I visited an operator of small-parts assembly lines that keeps its own machines in repair. It needs a two-finger pneumatic parallel gripper for its pick-and-place stations, 3,000 a year with its sister plants.

The heaviest part is 0.9 kg, held by friction, and their rule is a grip of twenty times the weight. Some parts are rings held from inside. At 0.5 MPa each finger must close with 177 N and open with 195 N, measured 30 mm out from the finger seats. Each finger travels 4 mm, both together, at 60 cycles a minute. The air is filtered, 0.1 to 0.6 MPa, from the machine's five-port valve. The halls are dry, from -10 to 60 °C.

With the seats open, the gripper must stay inside an 80 mm circle. It may stand 55 mm from mounting face to finger seats and weigh 400 g, fingers and air fittings not counted.

These already exist and must fit:
- Mounting plates: a 42 mm spigot just under 2 mm high. Screws sit at the corners of a rectangle, 28 mm across the finger travel and 44 mm along it: M5 from the finger side on one diagonal, M6 from behind on the other. Two 4 mm pins stand 26.5 mm either side of centre, along the travel.
- Fingers: two M4 screws 12 mm apart along the travel, with a 3 mm cross key midway.
- Air: two M5 fittings, both on one side.
- Magnetic switches for both end positions. They slide into grooves 5.3 mm wide at the mouth and 6.3 mm behind it.

Their fitters want to change every seal at the bench with ordinary hand tools.

We are a machining shop with no foundry tooling, and one fitter assembles by hand without holding fixtures.

# The design

**What one finger has to do**

The grip follows from the part: 0.9 kg × 9.81 × 20 = 177 N. The line may run at 0.6 MPa, so strength is worked at 1.2 times the rated forces: 212 N closing and 234 N opening. At 30 mm out, that puts 234 × 30 = 7.0 N·m on a finger seat. A part lying off centre meets one finger first, so the drive must also survive all its force going to one side.

**One piston on the axis**

The first choice is where the air acts. A piston lying crosswise behind each finger pushes directly. With a quarter lost to friction, closing alone needs 177 / 0.75 / 0.5 = 472 mm², a 25 mm bore. The mounting screws stand 14 mm from the centre line, so their 5.5 mm holes come in to 11.3 mm and cut into that bore. The two pistons would also need gearing to move together.

One piston on the body's axis fits inside the screw pattern, and one part moved by it can drive both fingers. That part has to turn axial motion through a right angle. Two levers could do it, but each adds a pin with its own play and touches its jaw only on a line. A wedge cam has flat faces and keeps the same ratio over the whole stroke.

**Forty degrees, forty millimetres**

The full piston face gives more force than the rod side, and opening needs more than closing, so the full face opens. With a 40 mm bore and a 12 mm stem, 0.5 MPa gives 628 N out and 572 N back. A wedge at 40° to the axis turns the return pull into 572 / 2 / tan 40° = 341 N a jaw without friction.

Friction of 0.1 on the slope alone brings that to 286 / tan 45.7° = 279 N, and the tilted finger adds drag in its slide. I count on 52%: 177 N closing and 195 N opening. This is the least certain number in the design.

At 45° and the same loss, closing falls to 286 × 0.52 = 149 N. At 30° the piston needs 7.5 mm of stroke instead of 5.2, and a 32 mm bore with the same stem would still give only about 156 N. So 40° and 40 mm stay.

A piston stroke of 5.2 mm moves a jaw 5.2 × tan 40° = 4.36 mm. Play in the pulling joint takes 0.2 mm and leaves 4.16 mm. A stroke of 5 mm would leave 4.0 mm, with no margin for tolerances or wear. Fully open, the cam stops 0.3 mm short of the end plate.

**A joint that pulls**

The cam must also pull the jaws shut. Each slope carries a T-slot, and each jaw has a matching hook. The lips are 3 mm thick, with 0.15 mm of play, so both sides can be milled to size and left as hardened.

At 0.6 MPa the hook sees 343 / sin 40° = 534 N on 3.5 × 7.2 mm, or 21 MPa. The pushing faces see about 30 MPa when opening, an estimate to be tested. Both double if one jaw takes everything. Jaws and cam are therefore case-hardened 16MnCr5.

**Holding a tall finger in a short slot**

Each jaw is an inverted T: a 16 × 7 mm foot under an 8 mm neck, sliding in a slot across the body. The foot bears on its sole and its top. It is ramped away over the cam cavity, so it bears only where the slot has its full roof.

The weakest upright section, through an M4 hole, has a modulus near 200 mm³: 234 N × 40 mm / 200 = 47 MPa. The worse finger screw takes about 400 N from the 7.0 N·m. Both double, to 94 MPa and 800 N, if one finger takes the whole drive.

The cam's stem is also the piston rod. It runs in a plain hole 4.7 mm long and shares side load with the piston's 1.4 mm land. If one jaw takes everything, the slope pushes the cam sideways with about 754 / tan 45.7° = 736 N. On 12 × 4.7 mm that is 13 MPa, and it can be more near full opening, if the jaw bears only on the top of the head; wear there is to be tested.

**A cylinder folded round its seal**

The rod seal sits in a 20 mm boss that points into the cylinder, and the piston is hollowed to pass over it. This saves about 5 mm of height. The hollow's floor lands on the boss when open, and the cam's head lands on its cavity floor when closed.

The piston's flanges are 39 mm across, so they never cover the 1.5 mm air drillings. An M6 bolt at 2.5 N·m clamps piston to stem with about 2.1 kN, three times the 686 N pull.

The rear is closed by a 3.6 mm cap between a step and a snap ring. The same 42 mm bore receives the plate's spigot.

A plain cap would have nothing to pull on. Low air pressure would start it moving, but its O-ring stops sealing at the snap ring's groove. So the cap has two blind M3 holes for pulling screws, 24 mm apart. Its 3.6 mm holds three turns of thread and leaves 0.7 mm under the drill's point. If the O-ring drags with 1 N per millimetre, the pull is π × 42 = 132 N, or 66 N a screw. On half the thread's area, 6 mm², that is 11 MPa.

**Made from bar and profile**

The body is aluminium 6061-T6; in steel it alone would weigh about 600 g. The switch grooves are undercut and run the full height, so an extruded profile supplies them. Slices are turned, milled from both ends and hard anodised for the slides.

The M5 screw heads need 9.5 mm counterbores that would leave 0.2 mm of skin at the 62 mm outside, so they run out through the side.

Jaws are milled from flat bar, and their guide faces are ground after hardening. The cam is turned and milled, then its stem is ground, hard chromed and polished for the seal. Piston and cap are turned aluminium, the bolt is turned stainless 303, and the end plate is laser-cut 1 mm stainless 304.

**Air, switches and bought parts**

Both M5 ports face one side, 40° apart and at heights of 9 and 26 mm, so the fittings clear each other. The machine's fittings screw straight in, and there is no cable inside. A slit rubber magnet in the piston works the switches through the wall. Seals are nitrile, which suits -10 to 60 °C. The snap ring (DIN 472) and M3 countersunk screws are standard.

**Built without a fixture, opened at the bench**

The rod seal goes in first, then both jaws, left standing 9 mm out, within 0.9 mm. The cam is pushed in from the front. About 11 mm above its seat its lips catch the hooks and draw both jaws home. The end plate follows, then piston, bolt, cap and snap ring from the rear.

Service needs circlip pliers, a 4 mm key, a cross-head screwdriver, flat pliers, a blunt pick for the seals and two M3 screws some 20 mm long. Turned finger-tight into the cap, the screws give the pliers their hold. The cam goes out at the front, then a rod through its guide pushes the piston out at the rear; the jaws stay in their slots.

**Against the brief**

- Grip of 177 N and 195 N, and so the 0.9 kg part: to be tested, since both rest on the 52%.
- Travel of 4 mm, both together: nominal sizes give 5.2 × tan 40° − 0.2 = 4.16 mm. Whether the 0.16 mm covers the tolerances must be added up before release; wear is to be tested.
- 60 cycles a minute: a stroke at 50 mm/s takes 0.1 s, so the time is there; life is to be tested.
- Air from 0.1 to 0.6 MPa: without friction one jaw could take 754 / tan 40° = 899 N at 0.6, or 180 MPa at its M4 hole. Fatigue at that thread has to be calculated before the jaw is released; full load at 0.6 and smooth running at 0.1 are to be tested.
- -10 to 60 °C: to be tested.
- 80 mm circle: met, 70.5 mm open. 55 mm height: met, 47 mm. 400 g: met, about 357 g.
- Plate: met, with a 42 mm recess 2 mm deep, screws at 28 × 44 mm and pins 26.5 mm off centre. Fingers: met, M4 at 12 mm and a 3 mm key slot midway. Fittings and switch grooves: met, two M5 ports on one side, grooves 5.3 and 6.3 mm wide. Switching at both ends: to be tested.
- Seals by ordinary hand tools: met. Two M3 screws and pliers draw the cap, at an estimated 132 N or 66 N a screw, and no air is needed.
- No foundry tooling, no fixtures: met, with parts cut from bar, sheet and profile, and jaws that lie free for the cam. 3,000 a year: not shown until the machine hours per gripper are worked out.

These weak spots remain, and the walls and stops stay open:
- Slide play of about 0.05 mm lets an unloaded, open finger rock by some 0.17 mm at 30 mm out.
- One counterbore beside each jaw leaves a 1.0 mm wall to the slot, and one end plate screw leaves 0.9 mm. Their stress when the foot lifts against the slot's roof is still to be worked out.
- The snap ring groove comes within 0.8 mm of the M6 threads. That wall needs a sum too, with the cap's 831 N at 0.6 MPa.
- The stops are metal on metal, so heavy fingers will hammer them. The buyer must be asked what the fingers weigh, to work out the landing energy.
- The jaw slots are open to dust.

One more I don't accept: nothing in the gripper itself holds the part if the air fails, and 0.9 kg could fall on someone. So two pilot-operated check valves are supplied with each gripper, one for each air line. They sit in the lines close to the gripper, outside the model. How long the grip then lasts and whether the valves open at 0.1 MPa are to be tested, and the trapped air must be let out before service.

design.py (build123d, millimetres) builds the pieces and their assembly, and ends with product, the parts list, where each made piece names the folder of its shop programs. Its other words: bodies: what moves as one, the first standing still; joins: how the copies of a body hold; joints: a tree, each at 0 in the pose drawn; flexible: thin and springy; stops: copies that meet at the end of a range; loops: pins that close a linkage; order: each copy with the way it comes from, and how far; show: about six seconds of the product at work; stands: false if it is held, hung or bolted down; mounted: what a wall, door or bench holds; along: threaded on before the wire is fixed; yearly: how many are made in a year; spec: the ratings, loads, sizes and flows of such a product; aside: pushed off its place meanwhile; drives: what moves each axis; tools: tool points with their payload.

FILE: design.py
"""The piston pushes a wedge cam up between
the jaws to open them; the cam's T-slots pull them shut again by their hooks."""
from math import atan2, cos, degrees, hypot, radians, sin, tan

from build123d import *


# Shop standards
PITCH = {3: 0.5, 4: 0.7, 5: 0.8, 6: 1.0}  # ISO metric coarse
DRILL_POINT = 140
MOUTH = 0.2  # chamfer at the mouth of a hole
EDGE = 0.3  # broken edge
LEAD_IN, LEAD_IN_LENGTH = 0.35, 0.6  # 30 degree cone that an O-ring or the rod seal passes
ENTRY = 0.5  # lead-in chamfer of the jaw's nose and the cam's cavity
RAMP_ANGLE = 20  # lead-in ramps of the jaw and the cam's tracks
PLAY = 0.08  # greased slides in the body, about 0.05 once coated
HOOK_PLAY = 0.15  # between lip and hook, both milled to size and left as hardened

# Body, outside
BODY_D, BODY_H = 62, 44
RIM_W, RIM_ANGLE = 4, 30
RIM_H = RIM_W * tan(radians(RIM_ANGLE))
SWITCH_ANGLES = (145, 215)  # grooves for the auto switches
SWITCH_FLOOR, SWITCH_FLOOR_W, SWITCH_MOUTH_W = 23.2, 6.3, 5.3
SWITCH_DEPTH, SWITCH_STEP, SWITCH_R = 3.3, 0.5, 0.4

# Mounting
MOUNT_X, MOUNT_Y = 14, 22
BOLT_HOLES = [(MOUNT_X, MOUNT_Y), (-MOUNT_X, -MOUNT_Y)]
BOLT_HOLE_D, POCKET_W, POCKET_DEPTH, POCKET_R = 5.5, 9.5, 9, 0.5  # for ISO 4762 M5
POCKET_ANGLE = degrees(atan2(MOUNT_Y, MOUNT_X))
MOUNT_HOLES = [(MOUNT_X, -MOUNT_Y), (-MOUNT_X, MOUNT_Y)]
MOUNT_M, MOUNT_THREAD, MOUNT_DRILLED = 6, 12, 15
DOWEL_D, DOWEL_Y, DOWEL_DEPTH, DOWEL_SLOT_L = 4, 26.5, 4, 6  # H9, for ISO 2338 pins

# Air ports, M5 x 0.8: (angle, height)
PORTS = {"shut": (-20, 26),
         "open": (20, 9)}
PORT_M, PORT_THREAD, PORT_DRILLED = 5, 5.5, 7
SPOT_D, SPOT_DEPTH = 9.5, 0.8
SPOT_R = BODY_D / 2 - SPOT_DEPTH
ORIFICE_D = 1.5

# Cylinder
BORE, FLOOR_Z = 40, 27
CAP_BORE, CAP_SEAT_Z = 42, 7.6  # its mouth is the 42 H9 centring recess
BORE_MOUTH_D = 41.1  # the piston seal, 40.8 as fitted, passes the step and the rear port's drilling untouched
BORE_CONE_Z, BORE_CONE_ANGLE = 9.3, 15  # leads that seal into the bore
BORE_Z = BORE_CONE_Z + (BORE_MOUTH_D - BORE) / 2 / tan(radians(BORE_CONE_ANGLE))
RING_Z, RING_GROOVE_D, RING_GROOVE_W = 2, 44.5, 1.85  # DIN 472
BOSS_D, BOSS_Z, BOSS_CHAMFER = 20, 21, 0.5
TROUGH_D = 39.8  # milled round the boss, just inside the bored wall
ROD_D = 12  # one unbroken guide from the seal to the cavity; it shares side loads with the piston's land
ROD_CLEAR_D = 12.3  # the rim that keeps the seal in runs clear of the stem
ROD_GROOVE_Z, ROD_GROOVE_D, ROD_GROOVE_W = 22, 15, 2.5
CAVITY_Z, CAVITY_W, CAVITY_L, CAVITY_R = 29.5, 15, 28, 4.5  # room for the cam
STROKE = 5.2  # 4 mm at each jaw and 0.16 to spare, once the hook's play is taken up

# Jaws and their T-slot
JAW_Z, JAW_H, JAW_W, JAW_L, JAW_GAP = 32, 15, 8, 21, 20
FOOT_W, FOOT_H = 16, 7
SLOT_W, SLOT_RELIEF = 16.5, 0.5
SLOT_BREAK = 0.2  # clears the corner that the grinding wheel leaves at the jaw's neck
FINGER_M, FINGER_FIRST, FINGER_PITCH = 4, 4.5, 12
FINGER_THREAD, FINGER_DRILLED = 8, 9.5
FINGER_HOLES = [(0, FINGER_FIRST), (0, FINGER_FIRST + FINGER_PITCH)]
KEY_Y, KEY_W, KEY_DEPTH = 9, 3, 2  # H9 cross slot that locates a finger
NOSE_L, NOSE_H = 9, 10.6  # the part that runs under the end plate
NOSE_RAMP_Y = -4.5  # from here the nose falls away, so that the cam's lips drop in behind the hook
FOOT_RAMP_Y = (CAVITY_L - JAW_GAP) / 2  # the foot bears only beyond the cavity, on the slot's full roof

# Wedge
WEDGE_ANGLE, WEDGE_Y = 40, 13.5  # from the axis; half width at the jaws' soles
LIP_T, TRACK_DEPTH = 3, 6  # below the cam's slope
TRACK_W, TRACK_MOUTH_W = 8.4, 4.5
FLARE_FROM, FLARE_L = -1, 4  # down the slope, where the mouth widens to find the jaw's web
FLARE_W = TRACK_MOUTH_W + 2 * FLARE_L * tan(radians(RAMP_ANGLE))
HOOK_DEPTH, WEB_W = 5.7, 4
CAM_D, CAM_W, CAM_H = 26, 14, 8
PICK_UP = 9  # a jaw that stands out so far, within 0.9, lets the cam pass and has its hook under the lips
STEM_D = ROD_D - PLAY
STEM_RELIEF_D, STEM_RELIEF_W = 11.4, 1
STEM_THREAD, STEM_DRILLED = 11.5, 13.5
JAW_STROKE = STROKE * tan(radians(WEDGE_ANGLE))

# Piston, measured from its rear land
PISTON_Z, PISTON_H = 8.2, 13.2
PISTON_D, FLANGE_D = BORE - 0.15, 39
LAND_D, LAND_H = 25, 0.3  # lets the air in behind it
SEAL_GROOVE_Z, SEAL_GROOVE_D, SEAL_GROOVE_W = 3.2, 33, 2.8
MAGNET_GROOVE_Z, MAGNET_GROOVE_D, MAGNET_GROOVE_W = 7.4, 28, 4.5
HOLLOW_D, HOLLOW_Z = 21, BOSS_Z - STROKE - PISTON_Z
STEM_SEAT_Z = HOLLOW_Z - 1.5
HEAD_BORE, HEAD_SEAT_Z, SHANK_HOLE_D = 10, 4, 6.6
STEM_L = CAVITY_Z - PISTON_Z - STEM_SEAT_Z

# Piston bolt
BOLT_M, BOLT_L, BOLT_HEAD_D, BOLT_HEAD_H = 6, 12, HEAD_BORE - 0.1, 5.5
BOLT_NECK_D, BOLT_NECK_L, BOLT_TIP = 4.7, 2, 0.7
BOLT_GROOVE_Z = 1.2
SOCKET_AF, SOCKET_DEPTH, SOCKET_PILOT_D, SOCKET_DRILLED = 4.02, 2.8, 4.1, 3.3  # for a 4 mm ISO 2936 key

# Cap and the two O-rings
CORD, GLAND_W, GLAND_DEPTH = 1.5, 2, 1.2  # 20% squeeze
CAP_D, CAP_H = CAP_BORE - 0.1, 3.6  # leaves 0.25 for the snap ring to go in
CAP_RECESS_D, CAP_RECESS_DEPTH = 13, 1.5
PULL_M, PULL_THREAD, PULL_DRILLED = 3, 1.5, 2.4  # for two screws that pull the cap out
PULL_HOLES = [(12, 0), (-12, 0)]
CAP_GASKET_ID, BOLT_GASKET_ID = 39.5, 7.5
CAP_GROOVE_D, BOLT_GROOVE_D = CAP_BORE - 2 * GLAND_DEPTH, HEAD_BORE - 2 * GLAND_DEPTH

# End plate
PLATE_D, PLATE_T, PLATE_GAP = 38, 1, 0.15
PLATE_Z = BODY_H - PLATE_T
NOTCH_W, NOTCH_Y, NOTCH_R = 9, 9.6, 0.5
SCREW_R, SCREW_ANGLE, SCREW_TURN = 15, 45, 15
SCREW_HOLES = [(s * SCREW_R * cos(radians(SCREW_ANGLE)), s * SCREW_R * sin(radians(SCREW_ANGLE))) for s in (1, -1)]
SCREW_M, SCREW_L, SCREW_HEAD_D, SINK_D = 3, 6, 5.6, 6  # DIN 965
PLATE_HOLE_D, SCREW_CLEAR_D = 4.7, 4.4  # the head's cone reaches through into the body
SCREW_THREAD, SCREW_DRILLED = 6, 7.5

# Bought rings
RING_T, RING_BACK_W, RING_END_W = 1.75, 4.1, 2.3  # DIN 472 - 42 x 1.75
RING_LUG_W, RING_HOLE_D, RING_GAP = 5.9, 2.5, 11
MAGNET_D, MAGNET_H, MAGNET_SLIT = 39.2, 4.4, 0.5
LOBE_D, LOBE_PITCH = 2.2, 1.7  # piston seal, 10% squeeze
ROD_SEAL_H, ROD_SEAL_HEEL, ROD_SEAL_LIP, ROD_SEAL_FLARE = 2, 1, 0.5, 0.2

UP = (Align.CENTER, Align.CENTER, Align.MIN)
DOWN = (Align.CENTER, Align.CENTER, Align.MAX)


def point_length(d):
    """Height of a drill's point."""
    return d / 2 / tan(radians(DRILL_POINT / 2))


def turned(profile):
    """A solid of revolution about Z from its (radius, height) corners."""
    with BuildPart(mode=Mode.PRIVATE) as part:
        with BuildSketch(Plane.XZ):
            Polygon(*profile, align=None)
        revolve(axis=Axis.Z)
    return part.part


def tapped_hole(m, thread, drilled, mouth_d=None):
    """The room of a blind tapped hole that runs down from the origin."""
    core, mouth_r = m - PITCH[m], mouth_d / 2 if mouth_d else m / 2 + MOUTH
    return turned([(0, 0), (mouth_r, 0), (m / 2, m / 2 - mouth_r), (m / 2, -thread), (core / 2, -thread),
                   (core / 2, -drilled), (0, -drilled - point_length(core))])


def slope_plane(y, z, side=1):
    """The wedge's slope through (0, side * y, z): X across the track, Y down it, Z out of the cam."""
    a = radians(WEDGE_ANGLE)
    return Plane(origin=(0, side * y, z), x_dir=(side, 0, 0), z_dir=(0, side * cos(a), sin(a)))


def port_plane(name):
    """The spot face of a port, Z pointing out of the body."""
    angle, z = PORTS[name]
    out = Vector(cos(radians(angle)), sin(radians(angle)))
    return Plane(origin=out * SPOT_R + Vector(0, 0, z), x_dir=(0, 0, 1), z_dir=out)


def body_section(d):
    """The extruded section at an outside diameter d, with both switch grooves."""
    half = [(SWITCH_FLOOR, SWITCH_FLOOR_W / 2), (SWITCH_FLOOR + SWITCH_DEPTH, SWITCH_FLOOR_W / 2),
            (SWITCH_FLOOR + SWITCH_DEPTH + SWITCH_STEP, SWITCH_MOUTH_W / 2), (d / 2 + 1, SWITCH_MOUTH_W / 2)]
    with BuildSketch(mode=Mode.PRIVATE) as groove:
        Polygon(*[(x, -y) for x, y in half], *reversed(half), align=None)
        fillet(groove.vertices().group_by(Axis.X)[0], SWITCH_R)
    with BuildSketch(mode=Mode.PRIVATE) as section:
        Circle(d / 2)
        for angle in SWITCH_ANGLES:
            add(groove.sketch.rotate(Axis.Z, angle), mode=Mode.SUBTRACT)
    return section.sketch


def make_body():
    r, recess_r = BODY_D / 2, PLATE_D / 2 + PLATE_GAP
    section = body_section(BODY_D)
    outside = turned([(0, 0), (r - EDGE, 0), (r, EDGE), (r, BODY_H - RIM_H), (r - RIM_W, BODY_H),
                      (recess_r, BODY_H), (recess_r, PLATE_Z), (0, PLATE_Z)])
    cylinder = turned([
        (0, 0), (CAP_BORE / 2 + LEAD_IN, 0), (CAP_BORE / 2, LEAD_IN_LENGTH),
        (CAP_BORE / 2, RING_Z), (RING_GROOVE_D / 2, RING_Z),
        (RING_GROOVE_D / 2, RING_Z + RING_GROOVE_W), (CAP_BORE / 2 + LEAD_IN, RING_Z + RING_GROOVE_W),
        (CAP_BORE / 2, RING_Z + RING_GROOVE_W + LEAD_IN_LENGTH),
        (CAP_BORE / 2, CAP_SEAT_Z), (BORE_MOUTH_D / 2, CAP_SEAT_Z), (BORE_MOUTH_D / 2, BORE_CONE_Z), (BORE / 2, BORE_Z),
        (BORE / 2, BOSS_Z), (TROUGH_D / 2, BOSS_Z), (TROUGH_D / 2, FLOOR_Z), (BOSS_D / 2, FLOOR_Z),
        (BOSS_D / 2, BOSS_Z + BOSS_CHAMFER), (BOSS_D / 2 - BOSS_CHAMFER, BOSS_Z),
        (ROD_CLEAR_D / 2 + EDGE, BOSS_Z), (ROD_CLEAR_D / 2, BOSS_Z + EDGE),
        (ROD_CLEAR_D / 2, ROD_GROOVE_Z), (ROD_GROOVE_D / 2, ROD_GROOVE_Z),
        (ROD_GROOVE_D / 2, ROD_GROOVE_Z + ROD_GROOVE_W), (ROD_D / 2, ROD_GROOVE_Z + ROD_GROOVE_W),
        (ROD_D / 2, CAVITY_Z - EDGE), (ROD_D / 2 + EDGE, CAVITY_Z), (0, CAVITY_Z)])
    with BuildPart(mode=Mode.PRIVATE) as pocket:
        with BuildSketch(Plane.XY.offset(BODY_H - POCKET_DEPTH)):
            SlotCenterPoint((r, 0), (hypot(MOUNT_X, MOUNT_Y), 0), POCKET_W)
        extrude(amount=POCKET_DEPTH)
        fillet(pocket.edges().group_by(Axis.Z)[0], POCKET_R)
    mount_hole = tapped_hole(MOUNT_M, MOUNT_THREAD, MOUNT_DRILLED)
    screw_hole = tapped_hole(SCREW_M, SCREW_THREAD, SCREW_DRILLED, SCREW_CLEAR_D)
    port_hole = tapped_hole(PORT_M, PORT_THREAD, PORT_DRILLED)

    with BuildPart() as body:
        extrude(section, amount=BODY_H, dir=(0, 0, 1))
        add(outside, mode=Mode.INTERSECT)
        add(cylinder, mode=Mode.SUBTRACT)

        # Cam cavity, and the T-slot right across the front
        with BuildSketch(Plane.XY.offset(CAVITY_Z)):
            RectangleRounded(CAVITY_W, CAVITY_L, CAVITY_R)
        extrude(amount=BODY_H - CAVITY_Z, mode=Mode.SUBTRACT)
        chamfer(body.edges(Select.LAST).group_by(Axis.Z)[-1], ENTRY)
        with BuildSketch(Plane.XZ):
            with Locations((0, JAW_Z)):
                Rectangle(SLOT_W, FOOT_H + PLAY, align=(Align.CENTER, Align.MIN))
            with Locations((0, JAW_Z - SLOT_RELIEF)):
                Rectangle(JAW_W + PLAY, JAW_H, align=(Align.CENTER, Align.MIN))
            with Locations((0, JAW_Z + FOOT_H + PLAY)):
                Trapezoid(JAW_W + PLAY + 2 * SLOT_BREAK, SLOT_BREAK, 45, align=(Align.CENTER, Align.MIN))
        extrude(amount=BODY_D, both=True, mode=Mode.SUBTRACT)
        with Locations(Plane.XY.offset(PLATE_Z)), Locations(*SCREW_HOLES):
            add(screw_hole, mode=Mode.SUBTRACT)

        # Bolt pockets that run out through the side
        with PolarLocations(0, 2, POCKET_ANGLE):
            add(pocket.part, mode=Mode.SUBTRACT)
        with Locations(*[Pos(x, y) * Rot(180, 0, 0) for x, y in BOLT_HOLES]):
            CounterSinkHole(BOLT_HOLE_D / 2, BOLT_HOLE_D / 2 + MOUTH, BODY_H, 90)

        # Mounting face
        with Locations(*[Pos(x, y) * Rot(180, 0, 0) for x, y in MOUNT_HOLES]):
            add(mount_hole, mode=Mode.SUBTRACT)
        with BuildSketch():
            with Locations((0, -DOWEL_Y)):
                Circle(DOWEL_D / 2)
            with Locations((0, DOWEL_Y)):
                SlotOverall(DOWEL_SLOT_L, DOWEL_D, rotation=90)
        extrude(amount=DOWEL_DEPTH, mode=Mode.SUBTRACT)
        chamfer(body.edges(Select.LAST).group_by(Axis.Z)[0], MOUTH)

        # Ports
        with Locations(*[port_plane(name) for name in PORTS]):
            Cylinder(SPOT_D / 2, 2 * SPOT_DEPTH, align=UP, mode=Mode.SUBTRACT)
            add(port_hole, mode=Mode.SUBTRACT)
            Cylinder(ORIFICE_D / 2, SPOT_R - BORE / 2 + 1, align=DOWN, mode=Mode.SUBTRACT)
    return body.part


def make_jaw():
    """Origin on the sole, under the inner end of the top; it opens toward +Y."""
    slope = slope_plane(WEDGE_Y - JAW_GAP / 2, 0).offset(HOOK_PLAY / 2)
    reach = 2 * JAW_L
    finger_hole = tapped_hole(FINGER_M, FINGER_THREAD, FINGER_DRILLED)
    with BuildPart() as jaw:
        # T section, its outer end rounded to the body
        with BuildSketch(Plane.XZ.offset(NOSE_L)):
            Rectangle(FOOT_W, FOOT_H, align=(Align.CENTER, Align.MIN))
            Rectangle(JAW_W, JAW_H, align=(Align.CENTER, Align.MIN))
        extrude(amount=-(NOSE_L + JAW_L))
        with Locations((0, JAW_L - BODY_D / 2)):
            Cylinder(BODY_D / 2, JAW_H, rotation=(0, 0, -90), align=UP, mode=Mode.INTERSECT)
        with Locations((0, 0, NOSE_H)):
            Box(FOOT_W, NOSE_L, JAW_H, align=(Align.CENTER, Align.MAX, Align.MIN), mode=Mode.SUBTRACT)
        chamfer(jaw.edges().group_by(Axis.Z)[-1], EDGE)

        # Ramps that lead the nose under the cam and the foot under the slot's roof
        with Locations(Pos(0, NOSE_RAMP_Y, NOSE_H) * Rot(RAMP_ANGLE, 0, 0)):
            Box(FOOT_W, reach, JAW_H, align=(Align.CENTER, Align.MAX, Align.MIN), mode=Mode.SUBTRACT)
        with Locations(Pos(0, FOOT_RAMP_Y, FOOT_H) * Rot(RAMP_ANGLE, 0, 0)), GridLocations(FOOT_W + JAW_W, 0, 2, 1):
            Box(FOOT_W, reach, JAW_H, align=(Align.CENTER, Align.MAX, Align.MIN), mode=Mode.SUBTRACT)

        # Seat for the user's finger
        with Locations((0, KEY_Y + KEY_W / 2, JAW_H)):
            Box(FOOT_W, KEY_W, KEY_DEPTH, align=DOWN, mode=Mode.SUBTRACT)
        with Locations(Plane.XY.offset(JAW_H)), Locations(*FINGER_HOLES):
            add(finger_hole, mode=Mode.SUBTRACT)

        # Slope, with a T-shaped hook left standing on it
        with BuildSketch(Plane(slope.origin, slope.x_dir, slope.y_dir)):
            Rectangle(reach, reach, align=(Align.CENTER, Align.MIN))
            Rectangle(WEB_W, LIP_T + HOOK_PLAY, align=(Align.CENTER, Align.MIN), mode=Mode.SUBTRACT)
            with Locations((0, LIP_T + HOOK_PLAY)):
                Rectangle(JAW_W, HOOK_DEPTH - LIP_T - HOOK_PLAY, align=(Align.CENTER, Align.MIN), mode=Mode.SUBTRACT)
        extrude(amount=reach, both=True, mode=Mode.SUBTRACT)

        # Lead-in on both flanks of the hook, for the body's slot and the cam's track
        with BuildSketch():
            with Locations((0, -NOSE_L)):
                Rectangle(JAW_W, ENTRY, align=(Align.CENTER, Align.MIN))
            with Locations((0, ENTRY - NOSE_L)):
                Trapezoid(JAW_W, ENTRY, 45, rotation=180, align=(Align.CENTER, Align.MIN), mode=Mode.SUBTRACT)
        extrude(amount=JAW_H, mode=Mode.SUBTRACT)
    return jaw.part


def make_cam():
    """Origin on the back of the head; the stem points to -Z."""
    stem_r = STEM_D / 2
    blank = turned([(0, -STEM_L), (stem_r - LEAD_IN, -STEM_L), (stem_r, LEAD_IN_LENGTH - STEM_L),
                    (stem_r, -STEM_RELIEF_W), (STEM_RELIEF_D / 2, -STEM_RELIEF_W), (STEM_RELIEF_D / 2, 0),
                    (CAM_D / 2 - EDGE, 0), (CAM_D / 2, EDGE), (CAM_D / 2, CAM_H), (0, CAM_H)])
    bolt_hole = tapped_hole(BOLT_M, STEM_THREAD, STEM_DRILLED)
    with BuildPart() as cam:
        add(blank)
        Box(CAM_W, 2 * CAM_D, 2 * CAM_D, mode=Mode.INTERSECT)
        with Locations(Pos(0, 0, -STEM_L) * Rot(180, 0, 0)):
            add(bolt_hole, mode=Mode.SUBTRACT)

        # Two slopes, each with a T-slot whose mouth flares at the back
        for side in (1, -1):
            slope = slope_plane(WEDGE_Y, JAW_Z - CAVITY_Z, side)
            with Locations(slope):
                Box(CAM_D, CAM_D, CAM_H, align=UP, mode=Mode.SUBTRACT)
                Box(TRACK_MOUTH_W, CAM_D, LIP_T, align=DOWN, mode=Mode.SUBTRACT)
                with Locations((0, 0, -LIP_T)):
                    Box(TRACK_W, CAM_D, TRACK_DEPTH - LIP_T, align=DOWN, mode=Mode.SUBTRACT)
            with BuildSketch(slope):
                Polygon((TRACK_MOUTH_W / 2, FLARE_FROM), (FLARE_W / 2, FLARE_FROM + FLARE_L),
                        (-FLARE_W / 2, FLARE_FROM + FLARE_L), (-TRACK_MOUTH_W / 2, FLARE_FROM), align=None)
            extrude(amount=-LIP_T, mode=Mode.SUBTRACT)
    return cam.part


def make_piston():
    flange_r = FLANGE_D / 2
    seal_top, magnet_top = SEAL_GROOVE_Z + SEAL_GROOVE_W, MAGNET_GROOVE_Z + MAGNET_GROOVE_W
    with BuildPart() as piston:
        with BuildSketch(Plane.XZ):
            Polygon((HEAD_BORE / 2 + LEAD_IN, 0), (LAND_D / 2, 0), (LAND_D / 2 + LAND_H, LAND_H),
                    (flange_r - EDGE, LAND_H), (flange_r, LAND_H + EDGE),
                    (flange_r, SEAL_GROOVE_Z), (SEAL_GROOVE_D / 2, SEAL_GROOVE_Z),
                    (SEAL_GROOVE_D / 2, seal_top), (PISTON_D / 2, seal_top),
                    (PISTON_D / 2, MAGNET_GROOVE_Z), (MAGNET_GROOVE_D / 2, MAGNET_GROOVE_Z),
                    (MAGNET_GROOVE_D / 2, magnet_top), (flange_r, magnet_top),
                    (flange_r, PISTON_H - EDGE), (flange_r - EDGE, PISTON_H),
                    (HOLLOW_D / 2 + EDGE, PISTON_H), (HOLLOW_D / 2, PISTON_H - EDGE), (HOLLOW_D / 2, HOLLOW_Z),
                    (ROD_D / 2 + EDGE, HOLLOW_Z), (ROD_D / 2, HOLLOW_Z - EDGE), (ROD_D / 2, STEM_SEAT_Z),
                    (SHANK_HOLE_D / 2, STEM_SEAT_Z), (SHANK_HOLE_D / 2, HEAD_SEAT_Z),
                    (HEAD_BORE / 2, HEAD_SEAT_Z), (HEAD_BORE / 2, LEAD_IN_LENGTH), align=None)
        revolve(axis=Axis.Z)
    return piston.part


def make_piston_bolt():
    """Origin under the head; the shank points to -Z."""
    head_r, r, neck_r = BOLT_HEAD_D / 2, BOLT_M / 2, BOLT_NECK_D / 2
    pilot_z = BOLT_HEAD_H - SOCKET_DRILLED
    with BuildPart() as bolt:
        with BuildSketch(Plane.XZ):
            Polygon((0, -BOLT_L), (r - BOLT_TIP, -BOLT_L), (r, BOLT_TIP - BOLT_L),
                    (r, -BOLT_NECK_L), (neck_r, -BOLT_NECK_L), (neck_r, 0), (head_r - EDGE, 0), (head_r, EDGE),
                    (head_r, BOLT_GROOVE_Z), (BOLT_GROOVE_D / 2, BOLT_GROOVE_Z),
                    (BOLT_GROOVE_D / 2, BOLT_GROOVE_Z + GLAND_W), (head_r, BOLT_GROOVE_Z + GLAND_W),
                    (head_r, BOLT_HEAD_H - EDGE), (head_r - EDGE, BOLT_HEAD_H),
                    (SOCKET_PILOT_D / 2, BOLT_HEAD_H), (SOCKET_PILOT_D / 2, pilot_z),
                    (0, pilot_z - point_length(SOCKET_PILOT_D)), align=None)
        revolve(axis=Axis.Z)
        with BuildSketch(Plane.XY.offset(BOLT_HEAD_H)):
            RegularPolygon(SOCKET_AF / 2, 6, major_radius=False)
        extrude(amount=-SOCKET_DEPTH, mode=Mode.SUBTRACT)
    return bolt.part


def make_cap():
    """Origin on the outer face."""
    r, land = CAP_D / 2, (CAP_H - GLAND_W) / 2
    pull_hole = tapped_hole(PULL_M, PULL_THREAD, PULL_DRILLED)
    with BuildPart() as cap:
        with BuildSketch(Plane.XZ):
            Polygon((0, 0), (r - MOUTH, 0), (r, MOUTH), (r, land), (CAP_GROOVE_D / 2, land),
                    (CAP_GROOVE_D / 2, land + GLAND_W), (r, land + GLAND_W), (r, CAP_H - MOUTH),
                    (r - MOUTH, CAP_H), (0, CAP_H), align=None)
        revolve(axis=Axis.Z)
        with Locations((0, 0, CAP_H)):
            Hole(CAP_RECESS_D / 2, CAP_RECESS_DEPTH)
        with Locations(*[Pos(x, y) * Rot(180, 0, 0) for x, y in PULL_HOLES]):
            add(pull_hole, mode=Mode.SUBTRACT)
    return cap.part


def plate_outline():
    with BuildSketch(mode=Mode.PRIVATE) as outline:
        Circle(PLATE_D / 2)
        with PolarLocations(NOTCH_Y, 2, 90):
            Rectangle(PLATE_D, NOTCH_W, align=(Align.MIN, Align.CENTER), mode=Mode.SUBTRACT)
        fillet([v for v in outline.vertices() if abs(abs(v.X) - NOTCH_W / 2) < 1e-6], NOTCH_R)
    return outline.sketch


def make_end_plate():
    outline = plate_outline()
    with BuildPart() as plate:
        extrude(outline, amount=PLATE_T, dir=(0, 0, 1))
        with Locations(Plane.XY.offset(PLATE_T)), Locations(*SCREW_HOLES):
            CounterSinkHole(PLATE_HOLE_D / 2, SINK_D / 2, PLATE_T, 90)
    return plate.part


def make_plate_screw():
    """DIN 965 countersunk screw with a PH1 cross recess; origin on top of the head."""
    r, head_r = SCREW_M / 2, SCREW_HEAD_D / 2
    cross_l, cross_w, cross_depth, cross_root = 3, 0.6, 1.6, 1
    with BuildPart() as screw:
        with BuildSketch(Plane.XZ):
            Polygon((0, 0), (head_r, 0), (head_r, head_r - SINK_D / 2), (r, r - SINK_D / 2),
                    (r, EDGE - SCREW_L), (r - EDGE, -SCREW_L), (0, -SCREW_L), align=None)
        revolve(axis=Axis.Z)
        for plane in (Plane.XZ, Plane.YZ):
            with BuildSketch(plane):
                Polygon((-cross_l / 2, 0), (-cross_root / 2, -cross_depth), (cross_root / 2, -cross_depth), (cross_l / 2, 0), align=None)
            extrude(amount=cross_w / 2, both=True, mode=Mode.SUBTRACT)
        Cone(cross_w / 2, cross_l / 3.5, cross_depth, align=DOWN, mode=Mode.SUBTRACT)
    return screw.part


def make_snap_ring():
    """DIN 472 ring as it sits in its groove, the gap toward +X."""
    r, lug_r = RING_GROOVE_D / 2, RING_LUG_W / 2
    eye_angle = degrees(atan2(RING_GAP / 2 + lug_r, r - lug_r))
    with BuildPart() as ring:
        with BuildSketch():
            Circle(r)
            with Locations(((RING_BACK_W - RING_END_W) / 2, 0)):
                Circle(r - (RING_BACK_W + RING_END_W) / 2, mode=Mode.SUBTRACT)
            with PolarLocations(r - lug_r, 2, -eye_angle, 4 * eye_angle):
                SlotCenterPoint((lug_r / 2, 0), (0, 0), RING_LUG_W)
                Circle(RING_HOLE_D / 2, mode=Mode.SUBTRACT)
            Circle(r, mode=Mode.INTERSECT)
            Rectangle(2 * r, RING_GAP + 1, align=(Align.MIN, Align.CENTER), mode=Mode.SUBTRACT)
        extrude(amount=RING_T)
    return ring.part


def make_magnet():
    with BuildPart() as magnet:
        with BuildSketch():
            Circle(MAGNET_D / 2)
            Circle(MAGNET_GROOVE_D / 2, mode=Mode.SUBTRACT)
            Rectangle(MAGNET_D, MAGNET_SLIT, align=(Align.MIN, Align.CENTER), mode=Mode.SUBTRACT)
        extrude(amount=MAGNET_H)
    return magnet.part


def make_piston_seal():
    """Two-lobed ring at its free section."""
    with BuildPart() as seal:
        with BuildSketch(Plane.XZ):
            with Locations(((BORE + SEAL_GROOVE_D) / 4, 0)), GridLocations(LOBE_PITCH, 0, 2, 1):
                Circle(LOBE_D / 2)
        revolve(axis=Axis.Z)
    return seal.part


def make_rod_seal():
    """Lip ring at its free section, heel on z = 0, lips toward -Z."""
    inner, outer = ROD_D / 2, ROD_GROOVE_D / 2
    with BuildPart() as seal:
        with BuildSketch(Plane.XZ):
            Polygon((inner, 0), (inner, -ROD_SEAL_HEEL), (inner - ROD_SEAL_FLARE, -ROD_SEAL_H),
                    (inner - ROD_SEAL_FLARE + ROD_SEAL_LIP, -ROD_SEAL_H), ((inner + outer) / 2, -ROD_SEAL_HEEL),
                    (outer + ROD_SEAL_FLARE - ROD_SEAL_LIP, -ROD_SEAL_H), (outer + ROD_SEAL_FLARE, -ROD_SEAL_H),
                    (outer, -ROD_SEAL_HEEL), (outer, 0), align=None)
        revolve(axis=Axis.Z)
    return seal.part


def make_o_ring(bore):
    with BuildPart() as ring:
        Torus((bore + CORD) / 2, CORD / 2)
    return ring.part


CAP_Z = CAP_SEAT_Z - CAP_H
BOLT_Z = PISTON_Z + HEAD_SEAT_Z

if __name__ == "__main__":
    jaw, screw = make_jaw(), make_plate_screw()
    assembly = Compound(children=[
        Location() * make_body(),  # Body-1
        Location((0, 0, ROD_GROOVE_Z + ROD_GROOVE_W)) * make_rod_seal(),  # Rod seal-1
        Location((0, -JAW_GAP / 2, JAW_Z), (0, 0, 180)) * jaw,  # Jaw-1
        Location((0, JAW_GAP / 2, JAW_Z)) * jaw,  # Jaw-2
        Location((0, 0, CAVITY_Z)) * make_cam(),  # Cam-1
        Location((0, 0, PLATE_Z)) * make_end_plate(),  # End plate-1
        *[Location((x, y, BODY_H), (0, 0, SCREW_TURN)) * screw for x, y in SCREW_HOLES],  # Plate screw
        Location((0, 0, PISTON_Z)) * make_piston(),  # Piston-1
        Location((0, 0, PISTON_Z + SEAL_GROOVE_Z + SEAL_GROOVE_W / 2)) * make_piston_seal(),  # Piston seal-1
        Location((0, 0, PISTON_Z + MAGNET_GROOVE_Z + (MAGNET_GROOVE_W - MAGNET_H) / 2)) * make_magnet(),  # Magnet-1
        Location((0, 0, BOLT_Z), (180, 0, 0)) * make_piston_bolt(),  # Piston bolt-1
        Location((0, 0, BOLT_Z - BOLT_GROOVE_Z - GLAND_W / 2)) * make_o_ring(BOLT_GASKET_ID),  # Bolt gasket-1
        Location((0, 0, CAP_Z)) * make_cap(),  # Cap-1
        Location((0, 0, CAP_Z + CAP_H / 2)) * make_o_ring(CAP_GASKET_ID),  # Cap gasket-1
        Location((0, 0, RING_Z)) * make_snap_ring(),  # Snap ring-1
    ])

TRACK_Z = JAW_Z + 3  # where hooks and lips overlap through the whole stroke
TRACK_Y = WEDGE_Y - (TRACK_Z - JAW_Z) * tan(radians(WEDGE_ANGLE))
GRIP_Z = JAW_Z + JAW_H + 30  # the forces are rated this far out, on the user's fingers
JAWS = [("near jaw", "Jaw-1", -1), ("far jaw", "Jaw-2", 1)]

# Supply: air at 0.1 to 0.6 MPa from an outside 5/2 valve. The rear port opens the jaws, the front
# port shuts them. There is no wiring: the switches that read the magnet are sold separately.
# Two pilot-operated check valves are supplied with the gripper, one for each air line.
product = {
    "name": "Two-jaw parallel air gripper, 40 mm bore",
    "yearly": 3000,
    "pieces": {
        "Body": {"folder": "body", "material": "aluminium 6061-T6", "finish": "anodised aluminium"},
        "Jaw": {"folder": "jaw", "material": "case-hardening steel 16MnCr5", "finish": "#55504b phosphated steel"},
        "Cam": {"folder": "cam", "material": "case-hardening steel 16MnCr5", "finish": "chrome",
                "threads": [{"male": False, "d": BOLT_M, "pitch": PITCH[BOLT_M], "from": [0, 0, -STEM_L], "to": [0, 0, STEM_THREAD - STEM_L]}]},
        "Piston": {"folder": "piston", "material": "aluminium 6061-T6", "finish": "anodised aluminium"},
        "Piston bolt": {"folder": "piston_bolt", "material": "stainless steel 303", "finish": "stainless steel",
                        "threads": [{"male": True, "d": BOLT_M, "pitch": PITCH[BOLT_M], "from": [0, 0, -BOLT_NECK_L], "to": [0, 0, -BOLT_L]}]},
        "Cap": {"folder": "cap", "material": "aluminium 6061-T6", "finish": "anodised aluminium"},
        "End plate": {"folder": "end_plate", "material": "stainless steel 304", "finish": "stainless steel"},
        "Plate screw": {"bought": "DIN 965 M3x6 countersunk screw, cross recess", "material": "steel", "finish": "zinc steel", "grams": 0.4,
                        "threads": [{"male": True, "d": SCREW_M, "pitch": PITCH[SCREW_M], "from": [0, 0, (SCREW_M - SINK_D) / 2], "to": [0, 0, -SCREW_L]}]},
        "Snap ring": {"bought": "DIN 472 internal circlip 42x1.75, nickel plated", "material": "spring steel", "finish": "nickel", "grams": 5.4, "flexible": True},
        # The magnet is ferrite powder bonded in rubber
        "Magnet": {"bought": "slit rubber ring magnet for 40 mm pistons, 39.2x28x4.4", "material": "rubber NBR", "finish": "#3b302b rubber", "grams": 9.3},
        "Piston seal": {"bought": "two-lobed pneumatic piston seal 40x33x2.2, NBR", "material": "rubber NBR", "finish": "black rubber", "grams": 1.0},
        "Rod seal": {"bought": "pneumatic rod lip seal 12x15x2, NBR", "material": "rubber NBR", "finish": "black rubber", "grams": 0.15},
        "Cap gasket": {"bought": f"ORING {CAP_GASKET_ID}x{CORD}", "material": "rubber NBR", "finish": "black rubber"},
        "Bolt gasket": {"bought": f"ORING {BOLT_GASKET_ID}x{CORD}", "material": "rubber NBR", "finish": "black rubber"},
    },
    "bodies": {
        "housing": ["Body-1", "Rod seal-1", "End plate-1", "Plate screw-1", "Plate screw-2", "Cap-1", "Cap gasket-1", "Snap ring-1"],
        "piston": ["Piston-1", "Piston seal-1", "Magnet-1", "Piston bolt-1", "Bolt gasket-1", "Cam-1"],
        **{name: [copy] for name, copy, _ in JAWS},
    },
    # Thread locker also holds the piston bolt (2.5 N m) and the plate screws (0.6 N m)
    "joins": [["Snap ring-1", "Body-1", "snap"]],
    "joints": [
        {"name": "piston", "type": "slide", "on": "housing", "moves": "piston", "at": [0, 0, BOSS_Z], "axis": [0, 0, 1], "range": [0, STROKE]},
        *[{"name": name, "type": "slide", "on": "housing", "moves": name, "at": [0, side * (JAW_GAP + JAW_L) / 2, JAW_Z + FOOT_H / 2],
           "axis": [0, side, 0], "range": [0, JAW_STROKE]} for name, _, side in JAWS],
    ],
    # Each loop is a T-shaped hook sliding in a T-slot of the cam, not a pin
    "loops": [{"between": ["piston", name], "type": "slot", "at": [0, side * TRACK_Y, TRACK_Z], "axis": [1, 0, 0],
               "along": [0, -side * sin(radians(WEDGE_ANGLE)), cos(radians(WEDGE_ANGLE))]} for name, _, side in JAWS],
    "stops": [{"joint": "piston", "at": 0, "between": ["Cam-1", "Body-1"]},
              {"joint": "piston", "at": STROKE, "between": ["Piston-1", "Body-1"]}],
    # The 40 mm piston pulls with 572 N at 0.5 MPa; the wedge makes that 341 N a jaw, 177 N after friction.
    "drives": [{"joint": "piston", "by": ["Body-1", "Piston-1"], "rated": 572, "peak": 686, "speed": 50, "brake": False}],
    "tools": [{"on": "Jaw-1", "at": [0, 0, GRIP_Z], "payload_kg": 0.9}],
    "order": [
        {"put": ["Body-1"]},
        {"put": ["Rod seal-1"], "from": [0, 0, -1], "travel": 30},
        *[{"put": [copy], "from": [0, side, 0], "travel": 32} for _, copy, side in JAWS],
        # Both jaws are left lying free in their slots at PICK_UP, with no fixture. The cam is pushed straight down: its stem
        # enters the guide, then its lips land on the hooks and draw both jaws home, as they do in every closing stroke.
        {"put": ["Cam-1"], "from": [0, 0, 1], "travel": 35, "aside": {copy: [0, side * PICK_UP, 0] for _, copy, side in JAWS}},
        {"put": ["End plate-1"], "from": [0, 0, 1], "travel": 10},
        {"put": ["Plate screw-1", "Plate screw-2"], "from": [0, 0, 1], "travel": 12},
        # The magnet is opened at its slit; the seals are stretched or folded into their grooves
        {"group": "piston", "steps": [{"put": ["Piston-1"]},
                                      {"put": ["Magnet-1"], "from": [0, 0, 1], "travel": 10},
                                      {"put": ["Piston seal-1"], "from": [0, 0, -1], "travel": 10}]},
        {"put": ["@piston"], "from": [0, 0, -1], "travel": 25},
        {"group": "bolt", "steps": [{"put": ["Piston bolt-1"]}, {"put": ["Bolt gasket-1"], "from": [0, 0, 1], "travel": 15}]},
        {"put": ["@bolt"], "from": [0, 0, -1], "travel": 28},
        {"group": "cap", "steps": [{"put": ["Cap-1"]}, {"put": ["Cap gasket-1"], "from": [0, 0, 1], "travel": 6}]},
        {"put": ["@cap"], "from": [0, 0, -1], "travel": 12},
        {"put": ["Snap ring-1"], "from": [0, 0, -1], "travel": 8},
    ],
    "show": [{"move": {"piston": to}, "seconds": seconds} for seconds in (1.5, 0.5, 0.5, 0.5) for to in (STROKE, 0)],
    "stands": False,
    "mounted": ["Body-1"],
    "spec": {
        "size": [BODY_D, BODY_D, JAW_Z + JAW_H],
        "grams": 357,
        "mates": [["Body-1", "M5"], ["Body-1", "M6"], ["Jaw-1", "M4"], ["Jaw-2", "M4"], ["Cap-1", "M3"]],
        "work": [{"drive": "piston", "by": "fluid", "out": name, "travel": 4, "newtons": 195, "rated": 628} for name, _, _ in JAWS],
        "flows": [{"of": "air", "bar": 6, "bore": ORIFICE_D, "in": list(port_plane(name).offset(-1).origin), "out": [0, (BORE + BOSS_D) / 4, z]}
                  for name, z in (("open", PISTON_Z - LAND_H), ("shut", FLOOR_Z - 0.5))],
        # At the highest pressure a jaw closes with 212 N and opens with 234 N
        "loads": [{"in": "Body-1", "bar": 6},
                  *[{"on": copy, "newtons": newtons, "way": [0, way * side, 0], "at": [0, side * JAW_GAP / 2, GRIP_Z]}
                    for _, copy, side in JAWS for newtons, way in ((212, 1), (234, -1))]],
    },
}
